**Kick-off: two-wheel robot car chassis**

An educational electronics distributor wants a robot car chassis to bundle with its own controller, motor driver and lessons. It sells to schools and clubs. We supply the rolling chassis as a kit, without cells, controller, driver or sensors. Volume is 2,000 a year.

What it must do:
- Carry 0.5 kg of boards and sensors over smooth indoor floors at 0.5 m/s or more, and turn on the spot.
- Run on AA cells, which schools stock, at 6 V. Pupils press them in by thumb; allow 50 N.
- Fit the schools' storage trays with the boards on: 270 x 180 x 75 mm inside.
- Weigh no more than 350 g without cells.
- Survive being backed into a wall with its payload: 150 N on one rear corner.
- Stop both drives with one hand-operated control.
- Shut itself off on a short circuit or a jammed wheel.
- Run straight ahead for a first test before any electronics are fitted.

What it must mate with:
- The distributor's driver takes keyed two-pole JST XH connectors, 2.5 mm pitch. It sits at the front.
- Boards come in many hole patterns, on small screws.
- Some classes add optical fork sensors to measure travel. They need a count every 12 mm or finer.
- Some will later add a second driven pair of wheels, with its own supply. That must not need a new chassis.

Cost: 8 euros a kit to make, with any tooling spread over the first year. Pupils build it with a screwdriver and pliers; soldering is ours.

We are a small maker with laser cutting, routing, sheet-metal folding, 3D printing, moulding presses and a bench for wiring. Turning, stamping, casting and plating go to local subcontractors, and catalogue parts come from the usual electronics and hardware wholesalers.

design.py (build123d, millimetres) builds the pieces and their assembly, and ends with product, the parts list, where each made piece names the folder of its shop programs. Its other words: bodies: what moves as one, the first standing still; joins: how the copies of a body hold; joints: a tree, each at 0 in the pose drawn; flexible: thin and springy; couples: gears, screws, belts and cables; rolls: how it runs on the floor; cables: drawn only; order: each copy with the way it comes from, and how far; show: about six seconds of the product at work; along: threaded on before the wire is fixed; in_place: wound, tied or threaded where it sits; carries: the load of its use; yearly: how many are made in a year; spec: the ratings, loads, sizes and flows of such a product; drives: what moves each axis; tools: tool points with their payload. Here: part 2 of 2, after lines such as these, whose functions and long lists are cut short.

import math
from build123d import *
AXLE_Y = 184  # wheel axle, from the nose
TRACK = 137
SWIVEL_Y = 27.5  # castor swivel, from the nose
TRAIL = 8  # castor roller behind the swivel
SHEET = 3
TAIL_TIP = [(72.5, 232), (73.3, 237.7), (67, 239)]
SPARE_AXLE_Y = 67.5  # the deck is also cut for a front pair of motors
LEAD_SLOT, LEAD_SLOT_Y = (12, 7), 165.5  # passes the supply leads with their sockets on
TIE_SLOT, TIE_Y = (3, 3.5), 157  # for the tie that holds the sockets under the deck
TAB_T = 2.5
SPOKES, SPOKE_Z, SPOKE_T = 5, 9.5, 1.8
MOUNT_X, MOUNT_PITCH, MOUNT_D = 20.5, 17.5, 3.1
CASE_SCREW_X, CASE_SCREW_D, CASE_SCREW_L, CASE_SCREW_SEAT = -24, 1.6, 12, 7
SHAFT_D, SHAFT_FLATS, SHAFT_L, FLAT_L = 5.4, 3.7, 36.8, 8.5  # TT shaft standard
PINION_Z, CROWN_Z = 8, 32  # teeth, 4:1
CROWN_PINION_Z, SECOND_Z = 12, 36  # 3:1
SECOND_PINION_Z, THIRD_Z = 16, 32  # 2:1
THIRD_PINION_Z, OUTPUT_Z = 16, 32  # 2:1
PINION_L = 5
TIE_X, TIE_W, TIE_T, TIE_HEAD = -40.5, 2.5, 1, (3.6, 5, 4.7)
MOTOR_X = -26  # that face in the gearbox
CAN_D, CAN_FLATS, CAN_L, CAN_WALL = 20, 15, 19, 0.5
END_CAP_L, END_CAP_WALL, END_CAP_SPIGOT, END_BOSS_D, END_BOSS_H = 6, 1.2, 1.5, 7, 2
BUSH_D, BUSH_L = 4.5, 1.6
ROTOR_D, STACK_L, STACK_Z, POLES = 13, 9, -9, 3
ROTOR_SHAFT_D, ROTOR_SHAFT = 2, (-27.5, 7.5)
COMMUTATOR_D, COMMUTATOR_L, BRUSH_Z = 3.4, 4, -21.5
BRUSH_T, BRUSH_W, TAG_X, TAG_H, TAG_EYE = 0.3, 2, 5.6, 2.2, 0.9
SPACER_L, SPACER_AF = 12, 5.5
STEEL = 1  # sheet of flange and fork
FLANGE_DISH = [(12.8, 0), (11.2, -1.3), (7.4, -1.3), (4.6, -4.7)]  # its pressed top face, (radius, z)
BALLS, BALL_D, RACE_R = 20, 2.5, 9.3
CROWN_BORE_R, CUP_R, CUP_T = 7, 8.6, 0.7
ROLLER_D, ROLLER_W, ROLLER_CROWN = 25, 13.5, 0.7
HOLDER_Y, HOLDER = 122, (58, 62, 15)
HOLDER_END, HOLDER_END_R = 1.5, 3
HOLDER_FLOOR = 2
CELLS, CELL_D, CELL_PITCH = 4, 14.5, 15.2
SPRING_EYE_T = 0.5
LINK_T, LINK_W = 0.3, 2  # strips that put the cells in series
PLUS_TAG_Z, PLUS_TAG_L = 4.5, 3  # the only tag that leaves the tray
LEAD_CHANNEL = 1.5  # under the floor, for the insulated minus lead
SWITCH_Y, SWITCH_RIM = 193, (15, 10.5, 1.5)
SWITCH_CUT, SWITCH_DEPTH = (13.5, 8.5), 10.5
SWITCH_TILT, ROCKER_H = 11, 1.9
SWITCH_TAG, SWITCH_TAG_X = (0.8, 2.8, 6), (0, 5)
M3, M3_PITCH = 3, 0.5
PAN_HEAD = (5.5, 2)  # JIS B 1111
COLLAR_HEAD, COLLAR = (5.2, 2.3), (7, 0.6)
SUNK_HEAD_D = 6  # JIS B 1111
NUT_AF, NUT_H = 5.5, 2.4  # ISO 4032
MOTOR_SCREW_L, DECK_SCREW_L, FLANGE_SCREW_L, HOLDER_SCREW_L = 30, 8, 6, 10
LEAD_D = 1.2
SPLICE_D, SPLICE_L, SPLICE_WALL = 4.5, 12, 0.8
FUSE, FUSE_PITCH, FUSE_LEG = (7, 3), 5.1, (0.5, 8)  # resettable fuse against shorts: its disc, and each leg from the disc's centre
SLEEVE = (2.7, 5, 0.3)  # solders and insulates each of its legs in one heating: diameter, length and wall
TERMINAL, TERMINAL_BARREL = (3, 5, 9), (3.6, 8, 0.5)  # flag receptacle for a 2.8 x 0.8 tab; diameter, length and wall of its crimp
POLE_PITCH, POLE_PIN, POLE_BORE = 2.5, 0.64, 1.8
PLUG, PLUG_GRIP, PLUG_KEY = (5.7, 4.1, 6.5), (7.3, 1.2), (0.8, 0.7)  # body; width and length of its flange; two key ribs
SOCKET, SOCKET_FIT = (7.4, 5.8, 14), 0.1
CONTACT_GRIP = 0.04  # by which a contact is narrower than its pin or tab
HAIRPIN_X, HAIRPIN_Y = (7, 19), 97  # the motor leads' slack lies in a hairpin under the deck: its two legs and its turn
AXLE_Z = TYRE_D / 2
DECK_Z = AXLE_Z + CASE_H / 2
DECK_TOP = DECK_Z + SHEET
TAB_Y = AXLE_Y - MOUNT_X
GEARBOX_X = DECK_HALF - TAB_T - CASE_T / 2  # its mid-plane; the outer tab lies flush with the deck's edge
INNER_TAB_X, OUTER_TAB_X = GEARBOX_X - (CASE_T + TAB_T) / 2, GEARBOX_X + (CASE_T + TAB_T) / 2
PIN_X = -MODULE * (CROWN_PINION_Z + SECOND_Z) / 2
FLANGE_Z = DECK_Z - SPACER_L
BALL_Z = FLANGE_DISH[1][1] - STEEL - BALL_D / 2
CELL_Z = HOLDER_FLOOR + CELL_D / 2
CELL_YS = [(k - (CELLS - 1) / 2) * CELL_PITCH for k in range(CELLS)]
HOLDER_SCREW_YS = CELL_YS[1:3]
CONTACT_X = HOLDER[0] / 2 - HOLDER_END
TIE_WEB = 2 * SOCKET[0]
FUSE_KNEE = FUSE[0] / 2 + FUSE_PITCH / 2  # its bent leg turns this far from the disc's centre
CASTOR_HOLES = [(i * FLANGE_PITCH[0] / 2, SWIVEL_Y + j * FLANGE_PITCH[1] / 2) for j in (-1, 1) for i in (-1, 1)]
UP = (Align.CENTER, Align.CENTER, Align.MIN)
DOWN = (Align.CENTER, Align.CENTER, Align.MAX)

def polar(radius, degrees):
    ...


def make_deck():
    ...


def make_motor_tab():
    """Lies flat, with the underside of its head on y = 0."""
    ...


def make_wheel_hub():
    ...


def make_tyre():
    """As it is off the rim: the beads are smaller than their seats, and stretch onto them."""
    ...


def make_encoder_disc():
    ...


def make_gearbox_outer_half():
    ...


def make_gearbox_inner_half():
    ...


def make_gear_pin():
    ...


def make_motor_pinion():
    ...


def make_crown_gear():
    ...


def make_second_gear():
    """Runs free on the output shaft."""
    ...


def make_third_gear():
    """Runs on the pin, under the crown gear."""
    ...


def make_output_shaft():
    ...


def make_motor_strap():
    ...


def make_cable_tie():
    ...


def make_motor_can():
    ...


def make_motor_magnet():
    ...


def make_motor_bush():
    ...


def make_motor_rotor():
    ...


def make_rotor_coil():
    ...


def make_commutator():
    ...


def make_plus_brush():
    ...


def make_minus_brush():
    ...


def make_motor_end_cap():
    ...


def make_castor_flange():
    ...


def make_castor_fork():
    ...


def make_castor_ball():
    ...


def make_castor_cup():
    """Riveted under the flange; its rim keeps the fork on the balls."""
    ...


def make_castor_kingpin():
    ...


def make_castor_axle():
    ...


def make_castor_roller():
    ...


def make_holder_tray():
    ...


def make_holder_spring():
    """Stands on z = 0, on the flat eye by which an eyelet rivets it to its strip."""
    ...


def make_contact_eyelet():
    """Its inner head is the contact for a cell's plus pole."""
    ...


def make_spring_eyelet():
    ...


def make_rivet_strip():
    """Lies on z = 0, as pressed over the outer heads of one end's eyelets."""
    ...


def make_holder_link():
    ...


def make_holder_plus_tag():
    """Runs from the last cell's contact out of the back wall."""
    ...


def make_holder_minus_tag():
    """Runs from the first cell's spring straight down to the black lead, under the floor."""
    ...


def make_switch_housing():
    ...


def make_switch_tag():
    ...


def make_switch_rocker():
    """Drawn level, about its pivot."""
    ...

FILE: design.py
# Harness


def make_fuse():
    """Lies flat, about its disc's centre. One leg runs straight to -y, and the other is bent to +x."""
    (wire, leg), x = FUSE_LEG, FUSE_PITCH / 2
    with BuildPart() as fuse:
        Cylinder(FUSE[0] / 2, FUSE[1])
        fillet(fuse.edges().filter_by(GeomType.CIRCLE), 0.4 * FUSE[1])
        with Locations((-x, 0)):
            Cylinder(wire / 2, leg, rotation=(90, 0, 0), align=UP)
        with BuildLine() as bent:
            FilletPolyline((x, 0), (x, -FUSE_KNEE), (x + SLEEVE[1], -FUSE_KNEE), radius=2 * wire)
        with BuildSketch(Plane.XZ), Locations((x, 0)):
            Circle(wire / 2)
        sweep(path=bent.line)
    return fuse.part


def make_fuse_sleeve():
    diameter, length, wall = SLEEVE
    with BuildPart() as sleeve:
        Cylinder(diameter / 2, length, align=UP)
        Hole(diameter / 2 - wall)
    return sleeve.part


def make_switch_terminal():
    """Hangs from z = 0, with its crimp toward -y."""
    diameter, length, wall = TERMINAL_BARREL
    with BuildPart() as terminal:
        Box(*TERMINAL, align=DOWN)
        with Locations(Location((0, 0, -TERMINAL[2] + diameter / 4), (90, 0, 0))):
            Cylinder(diameter / 2, length, align=UP)
        with Locations(Location((0, -TERMINAL[1] / 2, -TERMINAL[2] + diameter / 4), (90, 0, 0))):
            Cylinder(diameter / 2 - wall, length, align=UP, mode=Mode.SUBTRACT)
        Box(SWITCH_TAG[0] - CONTACT_GRIP, SWITCH_TAG[1] - CONTACT_GRIP, SWITCH_TAG[2], align=DOWN, mode=Mode.SUBTRACT)
    return terminal.part


def plug_section(play=0):
    """The plug's body with its two key ribs, which let it in one way round only."""
    with BuildSketch() as section:
        with Locations((0, -PLUG_KEY[1] / 2)):
            Rectangle(PLUG[0] + play, PLUG[1] + play)
        with Locations((0, PLUG[1] / 2)), GridLocations(PLUG[0] - 2 * PLUG_KEY[0], 0, 2, 1):
            Rectangle(PLUG_KEY[0] + play, PLUG_KEY[1] + play)
    return section.sketch


def make_motor_plug():
    with BuildPart() as plug:
        extrude(plug_section(), PLUG[2])
        chamfer(plug.edges().group_by(Axis.Z)[-1], 0.3)
        Box(PLUG_GRIP[0], SOCKET[1], PLUG_GRIP[1], align=DOWN)
        with GridLocations(POLE_PITCH, 0, 2, 1):  # the contacts grip the socket's pins, and the leads enter behind them
            Box(POLE_PIN - CONTACT_GRIP, POLE_PIN - CONTACT_GRIP, PLUG[2], align=UP, mode=Mode.SUBTRACT)
            Cylinder(POLE_BORE / 2, PLUG_GRIP[1], align=DOWN, mode=Mode.SUBTRACT)
    return plug.part


def make_supply_socket():
    with BuildPart() as socket:
        Box(*SOCKET, align=UP)
        extrude(plug_section(SOCKET_FIT), PLUG[2], mode=Mode.SUBTRACT)
        with Locations((0, 0, PLUG[2])), GridLocations(POLE_PITCH, 0, 2, 1):
            Box(POLE_PIN, POLE_PIN, 0.8 * PLUG[2], align=DOWN)
        with Locations((0, 0, SOCKET[2])), GridLocations(POLE_PITCH, 0, 2, 1):
            Cylinder(POLE_BORE / 2, PLUG_GRIP[1], align=DOWN, mode=Mode.SUBTRACT)
    return socket.part


def make_lead_splice():
    with BuildPart() as splice:
        Cylinder(SPLICE_D / 2, SPLICE_L)
        fillet(splice.edges().group_by(Axis.Z)[0], SPLICE_WALL)
        with Locations((0, 0, SPLICE_L / 2)):
            Hole(SPLICE_D / 2 - SPLICE_WALL, SPLICE_L - SPLICE_WALL)
    return splice.part


def make_lead_tie():
    """Drawn shut round the deck's web, whose underside is y = 0, the two sockets, and the splice below them."""
    with BuildPart() as tie:
        with BuildSketch() as loop:
            with Locations((0, SHEET)):
                Rectangle(TIE_WEB, SHEET + SOCKET[1], align=(Align.CENTER, Align.MAX))
            with Locations((0, -SOCKET[1] - SPLICE_D / 2)):
                Circle(SPLICE_D / 2)
            slope = 2 * math.degrees(math.atan(SPLICE_D / TIE_WEB))  # of the strap, from the sockets' edges to the splice
            x, y = polar(SPLICE_D / 2, slope - 90)
            with Locations((0, -SOCKET[1])):
                Polygon((-x, y - SPLICE_D / 2), (x, y - SPLICE_D / 2), (TIE_WEB / 2, 0), (-TIE_WEB / 2, 0), align=None)
            bundle = loop.sketch
            offset(amount=TIE_T)
            add(bundle, mode=Mode.SUBTRACT)
        extrude(amount=TIE_W / 2, both=True)
        with Locations((0, -SOCKET[1] - SPLICE_D - TIE_HEAD[0] / 2)):
            Box(*TIE_HEAD, rotation=(0, 0, 90))
    return tie.part


# Fasteners


def pan_screw(diameter, length, head, collar=None):
    """A cross-recessed pan head screw; its head bears on z = 0."""
    across, high = head
    with BuildPart() as screw:
        Cylinder(across / 2, high, align=UP)
        fillet(screw.edges().group_by(Axis.Z)[-1], 0.55 * high)
        if collar:
            Cylinder(collar[0] / 2, collar[1], align=UP)
        Cylinder(diameter / 2, length, align=DOWN)
        chamfer(screw.edges().group_by(Axis.Z)[0], 0.12 * diameter)
        for plane in (Plane.XZ, Plane.YZ):
            with BuildSketch(plane):
                Polygon((-diameter / 2, high), (-diameter / 6, high / 3), (diameter / 6, high / 3), (diameter / 2, high), align=None)
            extrude(amount=diameter / 9, both=True, mode=Mode.SUBTRACT)
    return screw.part


def make_motor_screw():
    return pan_screw(M3, MOTOR_SCREW_L, PAN_HEAD)


def make_deck_screw():
    return pan_screw(M3, DECK_SCREW_L, COLLAR_HEAD, COLLAR)


def make_flange_screw():
    return pan_screw(M3, FLANGE_SCREW_L, COLLAR_HEAD, COLLAR)


def make_case_screw():
    return pan_screw(CASE_SCREW_D, CASE_SCREW_L, (2 * CASE_SCREW_D, 0.8 * CASE_SCREW_D))


def make_holder_screw():
    with BuildPart() as screw:
        Cone(M3 / 2, SUNK_HEAD_D / 2, (SUNK_HEAD_D - M3) / 2, align=DOWN)
        Cylinder(M3 / 2, HOLDER_SCREW_L, align=DOWN)
        chamfer(screw.edges().group_by(Axis.Z)[0], 0.3)
        for plane in (Plane.XZ, Plane.YZ):
            with BuildSketch(plane):
                Polygon((-M3 / 2, 0), (-M3 / 6, -1.5), (M3 / 6, -1.5), (M3 / 2, 0), align=None)
            extrude(amount=M3 / 9, both=True, mode=Mode.SUBTRACT)
    return screw.part


def tapped_hexagon(across_flats, length, turn=0):
    with BuildPart() as hexagon:
        Cylinder(0.59 * across_flats, length, align=UP)
        chamfer(hexagon.edges().filter_by(GeomType.CIRCLE), 0.08 * across_flats)
        with BuildSketch():
            RegularPolygon(across_flats / 2, 6, major_radius=False, rotation=turn)
        extrude(amount=length, mode=Mode.INTERSECT)
        Hole(M3 / 2)
    return hexagon.part


def make_nut():
    return tapped_hexagon(NUT_AF, NUT_H)


def make_spacer():
    return tapped_hexagon(SPACER_AF, SPACER_L, 30)


# Places


def across(x, y, z, side):
    """A place whose z points across the car, toward side * x, and whose x points to the tail."""
    return Plane((x, y, z), x_dir=(0, 1, 0), z_dir=(side, 0, 0)).location


SIDES = {"left": 1, "right": -1}
GEARBOXES = [across(s * GEARBOX_X, AXLE_Y, AXLE_Z, s) for s in SIDES.values()]
MOTORS = [g * Plane.YZ.offset(MOTOR_X).location for g in GEARBOXES]
WHEELS = [across(s * TRACK / 2, AXLE_Y, AXLE_Z, s) for s in SIDES.values()]
MOUNTS = [(s, AXLE_Z + k * MOUNT_PITCH / 2) for s in SIDES.values() for k in (1, -1)]
CASTOR = Pos(0, SWIVEL_Y, FLANGE_Z)
ROLLER = across(0, SWIVEL_Y + TRAIL, ROLLER_D / 2, 1)
STRIP_X = CONTACT_X - LINK_T / 2
SPRING_SIDES = [(-1) ** (k + 1) for k in range(CELLS)]  # every other cell is turned round
ROCKER_PIVOT = (0, SWITCH_Y, DECK_TOP + SWITCH_RIM[2] / 2)
TERMINAL_Z = DECK_TOP - SWITCH_DEPTH
CRIMP_Y, CRIMP_Z = SWITCH_Y - TERMINAL[1] / 2, TERMINAL_Z - TERMINAL[2] + TERMINAL_BARREL[0] / 4
HOLDER_BACK = HOLDER_Y + HOLDER[1] / 2
FUSE_X = (LINK_T + FUSE_LEG[0] + FUSE_PITCH) / 2 - STRIP_X  # its straight leg lies along the plus tag
FUSE_Y, FUSE_Z = HOLDER_BACK + FUSE_LEG[1] + LINK_T / 2, DECK_TOP + PLUS_TAG_Z
SLEEVES = [Location((-STRIP_X, HOLDER_BACK, FUSE_Z), (-90, 0, 0)), across(FUSE_X + FUSE_PITCH / 2 + 2 * FUSE_LEG[0], FUSE_Y - FUSE_KNEE, FUSE_Z, 1)]
SOCKET_X, SOCKET_Y, SOCKET_Z = SOCKET[0] / 2, TIE_Y - SOCKET[2] / 2, DECK_Z - SOCKET[1] / 2
SPLICE_Z = DECK_Z - SOCKET[1] - SPLICE_D / 2
CONNECTORS = [Plane((s * SOCKET_X, SOCKET_Y, SOCKET_Z), (s, 0, 0), (0, 1, 0)).location for s in SIDES.values()]  # plus is the inboard pole


def bay(x, y, side=1):
    return across(x, HOLDER_Y + y, DECK_TOP + CELL_Z, side)


if __name__ == "__main__":
    tab, hub, tyre, disc, tie = make_motor_tab(), make_wheel_hub(), make_tyre(), make_encoder_disc(), make_cable_tie()
    outer_half, inner_half, case_screw, strap = make_gearbox_outer_half(), make_gearbox_inner_half(), make_case_screw(), make_motor_strap()
    pin, pinion, crown, second, third = make_gear_pin(), make_motor_pinion(), make_crown_gear(), make_second_gear(), make_third_gear()
    shaft, can, magnet, bush, end_cap = make_output_shaft(), make_motor_can(), make_motor_magnet(), make_motor_bush(), make_motor_end_cap()
    rotor, coil, commutator = make_motor_rotor(), make_rotor_coil(), make_commutator()
    plus_brush, minus_brush, ball = make_plus_brush(), make_minus_brush(), make_castor_ball()
    spring, link, contact_eyelet, spring_eyelet = make_holder_spring(), make_holder_link(), make_contact_eyelet(), make_spring_eyelet()
    motor_screw, deck_screw, flange_screw, holder_screw = make_motor_screw(), make_deck_screw(), make_flange_screw(), make_holder_screw()
    nut, spacer, switch_tag, rivet_strip = make_nut(), make_spacer(), make_switch_tag(), make_rivet_strip()
    sleeve, terminal, socket, plug = make_fuse_sleeve(), make_switch_terminal(), make_supply_socket(), make_motor_plug()
    assembly = Compound(children=[
        Pos(0, 0, DECK_Z) * make_deck(),  # Deck-1
        *[across(s * x - TAB_T / 2, TAB_Y, DECK_TOP, 1) * tab for s in SIDES.values() for x in (INNER_TAB_X, OUTER_TAB_X)],  # Motor tab
        *[w * hub for w in WHEELS],  # Wheel hub
        *[w * tyre for w in WHEELS],  # Tyre
        *[g * Pos(0, 0, -SHAFT_L / 2) * disc for g in GEARBOXES],  # Encoder disc
        *[g * outer_half for g in GEARBOXES],  # Gearbox outer half
        *[g * inner_half for g in GEARBOXES],  # Gearbox inner half
        *[g * Pos(CASE_SCREW_X, k * MOUNT_PITCH / 2, CASE_SCREW_SEAT) * case_screw for g in GEARBOXES for k in (1, -1)],  # Case screw
        *[g * Pos(PIN_X, 0, 0) * pin for g in GEARBOXES],  # Gear pin
        *[g * Pos(PIN_X, 0, 0) * crown for g in GEARBOXES],  # Crown gear
        *[g * second for g in GEARBOXES],  # Second gear
        *[g * Pos(PIN_X, 0, 0) * third for g in GEARBOXES],  # Third gear
        *[g * shaft for g in GEARBOXES],  # Output shaft
        *[g * strap for g in GEARBOXES],  # Motor strap
        *[m * can for m in MOTORS],  # Motor can
        *[m * Location((0, 0, STACK_Z), (0, 0, a)) * magnet for m in MOTORS for a in (0, 180)],  # Motor magnet
        *[m * Pos(0, 0, z) * bush for m in MOTORS for z in (-CAN_WALL, END_CAP_WALL - CAN_L - END_CAP_L - BUSH_L)],  # Motor bush
        *[m * end_cap for m in MOTORS],  # Motor end cap
        *[m * plus_brush for m in MOTORS],  # Plus brush
        *[m * minus_brush for m in MOTORS],  # Minus brush
        *[m * rotor for m in MOTORS],  # Motor rotor
        *[m * Location((0, 0, STACK_Z), (0, 0, k * 360 / POLES)) * coil for m in MOTORS for k in range(POLES)],  # Rotor coil
        *[m * Location((0, 0, BRUSH_Z), (0, 0, 90)) * commutator for m in MOTORS],  # Commutator
        *[m * Pos(0, 0, ROTOR_SHAFT[1] - PINION_L) * pinion for m in MOTORS],  # Motor pinion
        *[Plane((s * GEARBOX_X, AXLE_Y + TIE_X, AXLE_Z), (-s, 0, -1), (0, 1, 0)).location * tie for s in SIDES.values()],  # Cable tie
        *[across(s * (OUTER_TAB_X + TAB_T / 2), TAB_Y, z, s) * motor_screw for s, z in MOUNTS],  # Motor screw
        *[across(s * (INNER_TAB_X - TAB_T / 2), TAB_Y, z, -s) * nut for s, z in MOUNTS],  # Nut
        CASTOR * make_castor_flange(),  # Castor flange-1
        CASTOR * make_castor_cup(),  # Castor cup-1
        CASTOR * Pos(0, 0, FLANGE_DISH[-1][1] - (STEEL + CUP_T) / 2) * make_castor_kingpin(),  # Castor kingpin-1
        *[CASTOR * Pos(*polar(RACE_R, k * 360 / BALLS), BALL_Z) * ball for k in range(BALLS)],  # Castor ball
        CASTOR * make_castor_fork(),  # Castor fork-1
        ROLLER * make_castor_axle(),  # Castor axle-1
        ROLLER * make_castor_roller(),  # Castor roller-1
        *[Pos(x, y, FLANGE_Z) * spacer for x, y in CASTOR_HOLES],  # Spacer
        *[Pos(x, y, DECK_TOP) * deck_screw for x, y in CASTOR_HOLES],  # Deck screw
        *[Location((x, y, FLANGE_Z - STEEL), (180, 0, 0)) * flange_screw for x, y in CASTOR_HOLES],  # Flange screw
        Pos(0, HOLDER_Y, DECK_TOP) * make_holder_tray(),  # Holder tray-1
        *[bay(s * (CONTACT_X - LINK_T), y, -s) * spring for s, y in zip(SPRING_SIDES, CELL_YS)],  # Holder spring
        *[bay(s * (STRIP_X + (HOLDER_END - SPRING_EYE_T) / 2), y) * spring_eyelet for s, y in zip(SPRING_SIDES, CELL_YS)],  # Spring eyelet
        *[bay(-s * (STRIP_X + HOLDER_END / 2), y) * contact_eyelet for s, y in zip(SPRING_SIDES, CELL_YS)],  # Contact eyelet
        *[bay(s * HOLDER[0] / 2, 0, s) * rivet_strip for s in SIDES.values()],  # Rivet strip
        *[bay(s * STRIP_X, y - CELL_PITCH / 2) * link for s, y in zip(SPRING_SIDES[1:], CELL_YS[1:])],  # Holder link
        bay(-STRIP_X, CELL_YS[-1]) * make_holder_plus_tag(),  # Holder plus tag-1
        bay(-STRIP_X, CELL_YS[0]) * make_holder_minus_tag(),  # Holder minus tag-1
        *[Pos(0, HOLDER_Y + y, DECK_TOP + HOLDER_FLOOR) * holder_screw for y in HOLDER_SCREW_YS],  # Holder screw
        *[Location((0, HOLDER_Y + y, DECK_Z), (180, 0, 0)) * nut for y in HOLDER_SCREW_YS],  # Nut
        Pos(0, SWITCH_Y, DECK_TOP) * make_switch_housing(),  # Switch housing-1
        Location(ROCKER_PIVOT, (0, SWITCH_TILT, 0)) * make_switch_rocker(),  # Switch rocker-1
        *[Pos(x, SWITCH_Y, TERMINAL_Z) * switch_tag for x in SWITCH_TAG_X],  # Switch tag
        *[Pos(x, SWITCH_Y, TERMINAL_Z) * terminal for x in SWITCH_TAG_X],  # Switch terminal
        Pos(FUSE_X, FUSE_Y, FUSE_Z) * make_fuse(),  # Fuse-1
        *[place * sleeve for place in SLEEVES],  # Fuse sleeve
        *[c * socket for c in CONNECTORS],  # Supply socket
        *[c * plug for c in CONNECTORS],  # Motor plug
        Location((0, TIE_Y, SPLICE_Z), (-90, 0, 0)) * make_lead_splice(),  # Lead splice-1
        Location((0, TIE_Y, DECK_Z), (90, 0, 0)) * make_lead_tie(),  # Lead tie-1
    ])

GEARMOTOR = "TT gear motor, 1:48 spur gearbox, 3-6 V, 200 rpm, 1 A stalled, shaft on both sides"
CASTOR_UNIT = "swivel castor 1 inch, top plate 39 x 32, 25 x 13 nylon, 10 kg"
HOLDER_UNIT = "battery holder 4 x AA, ABS, 62 x 58 x 15, plus tag and minus lead, 6 V"
SWITCH_UNIT = "rocker switch KCD11-101, 15 x 10.5, cut-out 13.5 x 8.5, panels 0.8 to 2, 1-pole, 3 A"
WHEEL_UNIT = "wheel for TT gear motors 66 x 25, five spokes, rubber tyre, bore 5.4 with two flats"
STALL_TORQUE, WHEEL_RPM, PAYLOAD_KG = 0.08, 200, 0.5

# Each unit's pieces: (copies in one unit, material, finish, grams)
GEARMOTOR_PIECES = {
    "Gearbox outer half": (1, "abs", "#f2c500 plastic", 2.7),
    "Gearbox inner half": (1, "abs", "#f2c500 plastic", 2.7),
    "Case screw": (2, "steel", "zinc steel", 0.25),
    "Gear pin": (1, "steel", "steel", 0.4),
    "Motor pinion": (1, "acetal", "white plastic", 0.06),
    "Crown gear": (1, "acetal", "white plastic", 0.55),
    "Second gear": (1, "acetal", "white plastic", 0.85),
    "Third gear": (1, "acetal", "white plastic", 0.75),
    "Output shaft": (1, "acetal", "white plastic", 1.6),
    "Motor strap": (1, "pc", "clear", 0.35),
    "Motor can": (1, "steel", "zinc steel", 5.4),
    "Motor magnet": (2, "ferrite", "dark grey", 1.9),
    "Motor bush": (2, "sintered bronze", "bronze", 0.14),
    "Motor end cap": (1, "nylon", "black plastic", 0.8),
    "Plus brush": (1, "phosphor bronze", "copper", 0.06),
    "Minus brush": (1, "phosphor bronze", "copper", 0.06),
    "Motor rotor": (1, "steel", "steel", 5.2),
    "Rotor coil": (POLES, "copper", "copper", 0.6),
    "Commutator": (1, "copper", "copper", 0.15),
}
CASTOR_PIECES = {
    "Castor flange": (1, "steel", "zinc steel", 8.9),
    "Castor cup": (1, "steel", "zinc steel", 1.2),
    "Castor kingpin": (1, "steel", "zinc steel", 0.6),
    "Castor ball": (BALLS, "bearing steel", "steel", 0.064),
    "Castor fork": (1, "steel", "zinc steel", 7.1),
    "Castor axle": (1, "steel", "zinc steel", 2.2),
    "Castor roller": (1, "nylon", "white plastic", 6.3),
}
HOLDER_PIECES = {
    "Holder tray": (1, "abs", "black plastic", 16.7),  # the rivet strips' adhesive would not hold on polypropylene
    "Holder spring": (CELLS, "spring steel", "nickel", 0.3),
    "Spring eyelet": (CELLS, "brass", "nickel", 0.17),
    "Contact eyelet": (CELLS, "brass", "brass", 0.16),
    "Holder link": (CELLS - 1, "steel", "nickel", 0.2),
    "Holder plus tag": (1, "steel", "nickel", 0.15),
    "Holder minus tag": (1, "steel", "nickel", 0.13),
}
SWITCH_PIECES = {
    "Switch housing": (1, "pa66", "black plastic", 1.2),
    "Switch rocker": (1, "pa66", "black plastic", 0.5),
    "Switch tag": (2, "brass", "silver", 0.1),
}
WHEEL_PIECES = {
    "Wheel hub": (1, "abs", "#f2c500 plastic", 11),
    "Tyre": (1, "rubber", "black rubber", 18),
}
UNITS = {GEARMOTOR: GEARMOTOR_PIECES, WHEEL_UNIT: WHEEL_PIECES, CASTOR_UNIT: CASTOR_PIECES, HOLDER_UNIT: HOLDER_PIECES, SWITCH_UNIT: SWITCH_PIECES}


def copies(name, count, unit=1):
    return [f"{name}-{(unit - 1) * count + k + 1}" for k in range(count)]


def unit_copies(pieces, unit=1):
    return [copy for name, (count, *_) in pieces.items() for copy in copies(name, count, unit)]


def m3_thread(male, start, end):
    return {"male": male, "d": M3, "pitch": M3_PITCH, "from": [0, 0, start], "to": [0, 0, end]}


def m3_screw(kind, length, grams):
    return {"bought": f"pan head screw M3 x {length}, cross recess, {kind}", "material": "steel", "finish": "nickel", "grams": grams,
            "threads": [m3_thread(True, 0, -length)]}


def hinge(name, at, axis, on="chassis", **more):
    return {"name": name, "type": "hinge", "on": on, "moves": name, "at": list(at), "axis": list(axis), **more}


def lead(colour, *points):
    return {"d": LEAD_D, "finish": f"{colour} pvc", "through": [["chassis", list(at), list(way)] for at, way in points]}


def pole_x(s, plus):
    return s * (SOCKET_X + (-POLE_PITCH if plus else POLE_PITCH) / 2)


def motor_lead(colour, s, up):
    """From a motor's upper or lower tag, under the cable tie, round the hairpin and into the plug: 150 long."""
    x, y, tie_y = s * (GEARBOX_X - CAN_FLATS / 2 - 1.4), AXLE_Y + MOTOR_X + BRUSH_Z + BRUSH_W / 2, AXLE_Y + TIE_X
    inner, outer = s * (HAIRPIN_X[0] - up * POLE_PITCH / 2), s * (HAIRPIN_X[1] + up * POLE_PITCH / 2)
    return lead(colour, ((x, y, AXLE_Z + up * TAG_X), (0, 1, -up * 0.7)), ((x, tie_y, AXLE_Z + up * 2.6), (0, 1, -up * 0.2)),
                (((x + outer) / 2, tie_y + abs(x - outer) / 2, AXLE_Z + up * 2), (-s, 0, 0)), ((outer, tie_y, AXLE_Z + up * 1.5), (0, -1, 0)),
                ((outer, HAIRPIN_Y, SOCKET_Z), (0, -1, 0)), (((outer + inner) / 2, HAIRPIN_Y - abs(outer - inner) / 2, SOCKET_Z), (-s, 0, 0)),
                ((inner, HAIRPIN_Y, SOCKET_Z), (0, 1, 0)), ((inner, HOLDER_Y + HOLDER_SCREW_YS[-1], SOCKET_Z), (0, 1, 0)),
                ((pole_x(s, up > 0), SOCKET_Y, SOCKET_Z), (0, 1, 0)))


def socket_leads(s):
    """Red from the switch's second tag and black from the splice, to a supply socket."""
    back, plus, minus = SOCKET_Y + SOCKET[2], pole_x(s, True), pole_x(s, False)
    crimp, splice = SWITCH_TAG_X[1] + s * LEAD_D / 2, (s * 0.65, TIE_Y, SPLICE_Z - 0.4)
    return [lead("red", ((plus, back - PLUG_GRIP[1], SOCKET_Z), (0, 1, 0)), ((plus, back + 5, SOCKET_Z - 1), (0, 1, -0.4)),
                 ((crimp, CRIMP_Y - TERMINAL_BARREL[1], CRIMP_Z), (0, 1, -0.2)), ((crimp, CRIMP_Y, CRIMP_Z), (0, 1, 0))),
            lead("black", ((minus, back - PLUG_GRIP[1], SOCKET_Z), (0, 1, 0)), ((s * 7, back + 5, SOCKET_Z), (s * 0.1, 1, 0)),
                 ((s * 5, back + 9.5, SOCKET_Z - 4), (-s * 0.6, 0, -1)), ((s * 2.2, back + 5, SPLICE_Z - 2.5), (-s * 0.1, -1, 0)),
                 ((splice[0], back - 2, splice[2]), (0, -1, 0)), (splice, (0, -1, 0)))]


bodies, joints, couples, drives, drive_steps, motor_leads = {"chassis": []}, [], [], [], [], []
for n, (side, s) in enumerate(SIDES.items(), 1):
    on_axle, on_pin, out = (s * GEARBOX_X, AXLE_Y, AXLE_Z), (s * GEARBOX_X, AXLE_Y + PIN_X, AXLE_Z), [s, 0, 0]
    train = [  # body, its copies with the gear first, a point on its axis, the axis, and its turns for one of the body before it
        ("wheel", [f"Output shaft-{n}", f"Wheel hub-{n}", f"Tyre-{n}", f"Encoder disc-{n}"], on_axle, (1, 0, 0), None),
        ("third gear", [f"Third gear-{n}"], on_pin, (1, 0, 0), -OUTPUT_Z / THIRD_PINION_Z),
        ("second gear", [f"Second gear-{n}"], on_axle, (1, 0, 0), -THIRD_Z / SECOND_PINION_Z),
        ("crown gear", [f"Crown gear-{n}"], on_pin, (1, 0, 0), -SECOND_Z / CROWN_PINION_Z),
        ("rotor", [f"Motor pinion-{n}", f"Motor rotor-{n}", f"Commutator-{n}", *copies("Rotor coil", POLES, n)],
         (s * GEARBOX_X, AXLE_Y + MOTOR_X, AXLE_Z), (0, s, 0), CROWN_Z / PINION_Z),
    ]
    for name, members, at, axis, _ in train:
        bodies[f"{side} {name}"] = members
        joints.append(hinge(f"{side} {name}", at, axis))
    for (before, driver, *_), (name, members, _, _, ratio) in zip(train, train[1:]):
        couples.append({"follows": f"{side} {name}", "drive": f"{side} {before}", "ratio": ratio, "between": [members[0], driver[0]]})
    drives.append({"joint": f"{side} wheel", "by": [f"Motor can-{n}", f"Motor rotor-{n}"], "rated": STALL_TORQUE / 4, "peak": STALL_TORQUE,
                   "speed": WHEEL_RPM * 6, "brake": False})
    drive_steps += [  # the deck lies on its back, on the tabs' heads, and the gearmotor rests on it
        {"group": f"{side} gearmotor", "steps": [{"put": unit_copies(GEARMOTOR_PIECES, n)},
                                                 {"put": [f"Encoder disc-{n}"], "from": [-s, 0, 0], "travel": 10},
                                                 {"put": [f"Cable tie-{n}"], "in_place": "tied"}]},
        {"put": copies("Motor tab", 2, n), "from": [0, 0, 1], "travel": 35},
        {"put": [f"@{side} gearmotor"], "from": [0, 0, -1], "travel": 30},
        {"put": copies("Motor screw", 2, n), "from": out, "travel": 35},
        # The groove holds the upper nut and a gripper the lower, and the driver turns the screws to 0.1 N m: 170 N each, 12 MPa on the acrylic
        {"put": copies("Nut", 2, n), "from": [-s, 0, 0], "travel": 6.5},
    ]
    motor_leads += [motor_lead("red", s, 1), motor_lead("black", s, -1), *socket_leads(s)]

CHANNEL_Z = DECK_TOP + LEAD_CHANNEL / 2
holder_leads = [
    lead("red", ((FUSE_X + FUSE_PITCH / 2 + SLEEVE[1], FUSE_Y - FUSE_KNEE, FUSE_Z), (1, 0, 0)), ((-7, TIE_Y + 1, FUSE_Z - 1), (1, 1, -0.3)),
         ((-3.5, LEAD_SLOT_Y - 1.5, DECK_TOP - 0.5), (0, 1, -1)), ((-3.5, LEAD_SLOT_Y + 4, DECK_Z - 1.5), (0, 1, -0.4)),
         ((SWITCH_TAG_X[0], CRIMP_Y - TERMINAL_BARREL[1], CRIMP_Z), (0, 1, -0.3)), ((SWITCH_TAG_X[0], CRIMP_Y, CRIMP_Z), (0, 1, 0))),
    lead("black", ((-STRIP_X, HOLDER_Y + CELL_YS[0] + LINK_W / 2, CHANNEL_Z), (0, 1, 0)), ((-STRIP_X, FUSE_Y + 1.5, CHANNEL_Z), (0, 1, 0)),
         ((-26.5, FUSE_Y + 6.5, DECK_TOP + 5), (0.4, 0.1, 1)), ((-17, FUSE_Y + 6.5, DECK_TOP + 10.3), (1, 0, 0)),
         ((-4.5, LEAD_SLOT_Y + 2, DECK_TOP + 4.7), (1, 0, -0.8)), ((0, LEAD_SLOT_Y + 2, SOCKET_Z), (0, 0, -1)),
         ((0, TIE_Y + SPLICE_L / 2, SPLICE_Z + 0.7), (0, -1, 0)), ((0, TIE_Y, SPLICE_Z + 0.7), (0, -1, 0))),
]

product = {
    "name": "Two-wheel robot car chassis",
    "yearly": 2000,
    "pieces": {
        "Deck": {"folder": "deck", "material": "acrylic", "finish": "#f01c28 plastic"},
        "Motor tab": {"folder": "motor_tab", "material": "acrylic", "finish": "black plastic"},
        "Encoder disc": {"folder": "encoder_disc", "material": "ABS", "finish": "black plastic"},
        **{name: {"bought": unit, "material": material, "finish": finish, "grams": grams}
           for unit, pieces in UNITS.items() for name, (_, material, finish, grams) in pieces.items()},
        "Cable tie": {"bought": "cable tie 2.5 x 100, nylon, 80 N", "material": "pa66", "finish": "natural white nylon", "grams": 0.3, "flexible": True},
        "Lead tie": {"bought": "cable tie 2.5 x 100, black nylon, 80 N", "material": "pa66", "finish": "black plastic", "grams": 0.1, "flexible": True},
        "Lead splice": {"bought": "insulated closed-end crimp splice, 0.5 to 1.5 mm2", "material": "copper", "finish": "black plastic", "grams": 0.5},
        "Switch terminal": {"bought": "insulated flag push-on receptacle 2.8 x 0.8, 0.25 to 0.75 mm2", "material": "brass", "finish": "black plastic", "grams": 0.4},
        "Fuse": {"bought": "resettable fuse (PTC), radial, 0.75 A hold, 1.3 A trip, 16 V", "material": "tinned copper", "finish": "#d9a520 plastic", "grams": 0.3},
        "Fuse sleeve": {"bought": "heat-shrink solder sleeve 2.7 x 5", "material": "polyolefin", "finish": "black plastic", "grams": 0.02, "flexible": True},
        "Rivet strip": {"bought": "self-adhesive EPDM foam strip 10 x 2, closed cells, cut to 56", "material": "rubber", "finish": "black rubber", "grams": 0.2, "flexible": True},
        "Motor plug": {"bought": "keyed plug JST XH 2.5, 2 poles, crimp contacts, 3 A", "material": "pa66", "finish": "white plastic", "grams": 0.25},
        "Supply socket": {"bought": "keyed in-line socket for JST XH 2.5, 2 poles, crimp pins, 3 A", "material": "pa66", "finish": "white plastic", "grams": 0.5},
        "Spacer": {"bought": "hexagon standoff M3 x 12, female-female, 5.5 across flats, brass", "material": "brass", "finish": "brass", "grams": 2.1,
                   "threads": [m3_thread(False, 0, SPACER_L / 2), m3_thread(False, SPACER_L, SPACER_L / 2)]},
        "Deck screw": m3_screw("with collar and nylon locking patch", DECK_SCREW_L, 0.8),  # liquid threadlocker would craze the acrylic
        "Flange screw": m3_screw("with collar and nylon locking patch", FLANGE_SCREW_L, 0.7),
        "Motor screw": m3_screw("JIS B 1111", MOTOR_SCREW_L, 1.6),
        "Holder screw": {"bought": f"countersunk screw M3 x {HOLDER_SCREW_L}, cross recess, JIS B 1111", "material": "steel", "finish": "zinc steel", "grams": 0.6,
                         "threads": [m3_thread(True, (M3 - SUNK_HEAD_D) / 2, -HOLDER_SCREW_L)]},
        "Nut": {"bought": "ISO4032 M3"},
    },
    "bodies": {**bodies, "castor swivel": ["Castor fork-1", "Castor axle-1"], "castor roller": ["Castor roller-1"], "switch": ["Switch rocker-1"]},
    "joins": [
        # The flats carry the torque, and the crush ribs keep hub and disc on.
        *[[f"{piece}-{n}", f"Output shaft-{n}", "press"] for n in (1, 2) for piece in ("Wheel hub", "Encoder disc")],
        *[[f"Cable tie-{n}", f"Motor can-{n}", "tie"] for n in (1, 2)],
        *[["Lead tie-1", held, "tie"] for held in ("Deck-1", "Lead splice-1", *copies("Supply socket", 2))],
        ["Switch housing-1", "Deck-1", "snap"],
        ["Fuse-1", "Holder plus tag-1", "solder"],
        *[[f"Rivet strip-{n}", "Holder tray-1", "glue"] for n in (1, 2)],  # by its own adhesive
        *[[f"Switch terminal-{n}", f"Switch tag-{n}", "press"] for n in (1, 2)],
        *[[f"Motor plug-{n}", f"Supply socket-{n}", "press"] for n in (1, 2)],
    ],
    "joints": [
        *joints,
        hinge("castor swivel", (0, SWIVEL_Y, FLANGE_Z + BALL_Z), (0, 0, 1)),
        hinge("castor roller", (0, SWIVEL_Y + TRAIL, ROLLER_D / 2), (1, 0, 0), on="castor swivel"),
        hinge("switch", ROCKER_PIVOT, (0, -1, 0), range=[0, 2 * SWITCH_TILT], holds_by=["Switch rocker-1", "Switch housing-1"]),
    ],
    "couples": couples,
    "drives": drives,
    "rolls": {"along": [0, -1, 0], "wheels": [["left wheel", "Tyre-1"], ["right wheel", "Tyre-2"], ["castor roller", "Castor roller-1"]]},
    "tools": [{"on": "Deck-1", "at": [0, SPARE_AXLE_Y, DECK_TOP], "payload_kg": PAYLOAD_KG}],
    "carries": [{"on": ["Deck-1"], "newtons": 10 * PAYLOAD_KG}],
    # One rail: four AA cells in the holder, 6 V, 0.5 A running and 2 A at most with both motors stalled; leads (0.25 mm2) and plugs bear 3 A.
    # Plus: holder's plus tag, fuse (sleeved, on the tag), red lead, switch (3 A; it is the stop and cuts both drives), a red lead to each supply socket.
    # Minus: holder's minus tag, black lead, splice, a black lead to each supply socket.
    # Each motor has a red and a black lead of its own, which end in its keyed plug: that is the input of its drive.
    # The kit is sold without cells, driver, controller, brake or sensor. To steer and reverse, the buyer pulls both plugs and puts each
    # on one channel of an H-bridge; their leads reach the nose through the front cross windows. One socket then feeds the H-bridge and
    # the other the controller, and fork sensors read the encoder discs through the rear cross windows.
    # Until then the plugs sit in the sockets, for a test run: the right motor lies upside down, so its upper tag is its minus brush,
    # and both wheels run forward.
    # The fuse holds 0.75 A and opens from 1.3 A: on a short, or with both motors stalled (1.6 A with the cells' own resistance).
    "cables": [*holder_leads, *motor_leads],
    "order": [
        {"put": ["Deck-1"]},
        *drive_steps,
        {"group": "castor", "steps": [{"put": unit_copies(CASTOR_PIECES)},
                                      {"put": copies("Spacer", 4), "from": [0, 0, 1], "travel": 10},
                                      {"put": copies("Flange screw", 4), "from": [0, 0, -1], "travel": 10}]},
        {"put": ["@castor"], "from": [0, 0, -1], "travel": 20},
        {"put": copies("Deck screw", 4), "from": [0, 0, 1], "travel": 12},
        {"group": "holder", "steps": [{"put": unit_copies(HOLDER_PIECES)},
                                      *[{"put": [f"Rivet strip-{n}"], "from": [s, 0, 0], "travel": 10} for n, s in enumerate(SIDES.values(), 1)],
                                      {"put": ["Fuse sleeve-1"], "from": [0, 1, 0], "travel": 10},
                                      {"put": ["Fuse-1"], "from": [0, 1, 0], "travel": 10},
                                      {"put": ["Fuse sleeve-2"], "from": [1, 0, 0], "travel": 10}]},
        {"put": ["@holder"], "from": [0, 0, 1], "travel": 20},  # its leads' sockets, splice and terminals go down through the lead slot
        {"put": copies("Holder screw", 2), "from": [0, 0, 1], "travel": 25},
        {"put": copies("Nut", 2, 3), "from": [0, 0, -1], "travel": 10},
        {"put": unit_copies(SWITCH_PIECES), "from": [0, 0, 1], "travel": 20},
        {"put": copies("Switch terminal", 2), "from": [0, 0, -1], "travel": 10},
        *[{"put": [copy], "from": [0, 0, -1], "travel": 20} for copy in (*copies("Supply socket", 2), "Lead splice-1")],
        {"put": ["Lead tie-1"], "in_place": "tied"},
        *[{"put": [copy], "from": [0, -1, 0], "travel": 8} for copy in copies("Motor plug", 2)],
        *[{"put": unit_copies(WHEEL_PIECES, n), "from": [s, 0, 0], "travel": 35} for n, s in enumerate(SIDES.values(), 1)],
    ],
    "show": [
        {"move": {"switch": 2 * SWITCH_TILT}, "seconds": 0.5},
        {"move": {"roll": 300}, "seconds": 2},
        {"move": {"roll": 270, "castor swivel": 180}, "seconds": 0.8},
        {"move": {"roll": -30}, "seconds": 2},
        {"move": {"roll": 0, "castor swivel": 360}, "seconds": 0.8},
        {"move": {"switch": 0}, "seconds": 0.4},
    ],
    "spec": {
        "size": [162, 240, 66],
        "volts": 6,
        "grams": 285,  # without cells, an estimate
        "loads": [
            *[{"joint": f"{side} wheel", "newton_metres": STALL_TORQUE} for side in SIDES],
            {"on": "Holder tray-1", "newtons": 50, "way": [0, 0, -1], "at": [0, HOLDER_Y, DECK_TOP + HOLDER_FLOOR]},  # a thumb presses a cell in
            {"on": "Wheel hub-1", "newtons": 50, "way": [-1, 0, 0], "at": [TRACK / 2 + SPOKE_Z + SPOKE_T, AXLE_Y, AXLE_Z]},  # a wheel is pushed on
            {"on": "Deck-1", "newtons": 150, "way": [0, -1, 0], "at": [*TAIL_TIP[-1], DECK_Z + SHEET / 2]},  # it backs into a wall with its payload
        ],
    },
}
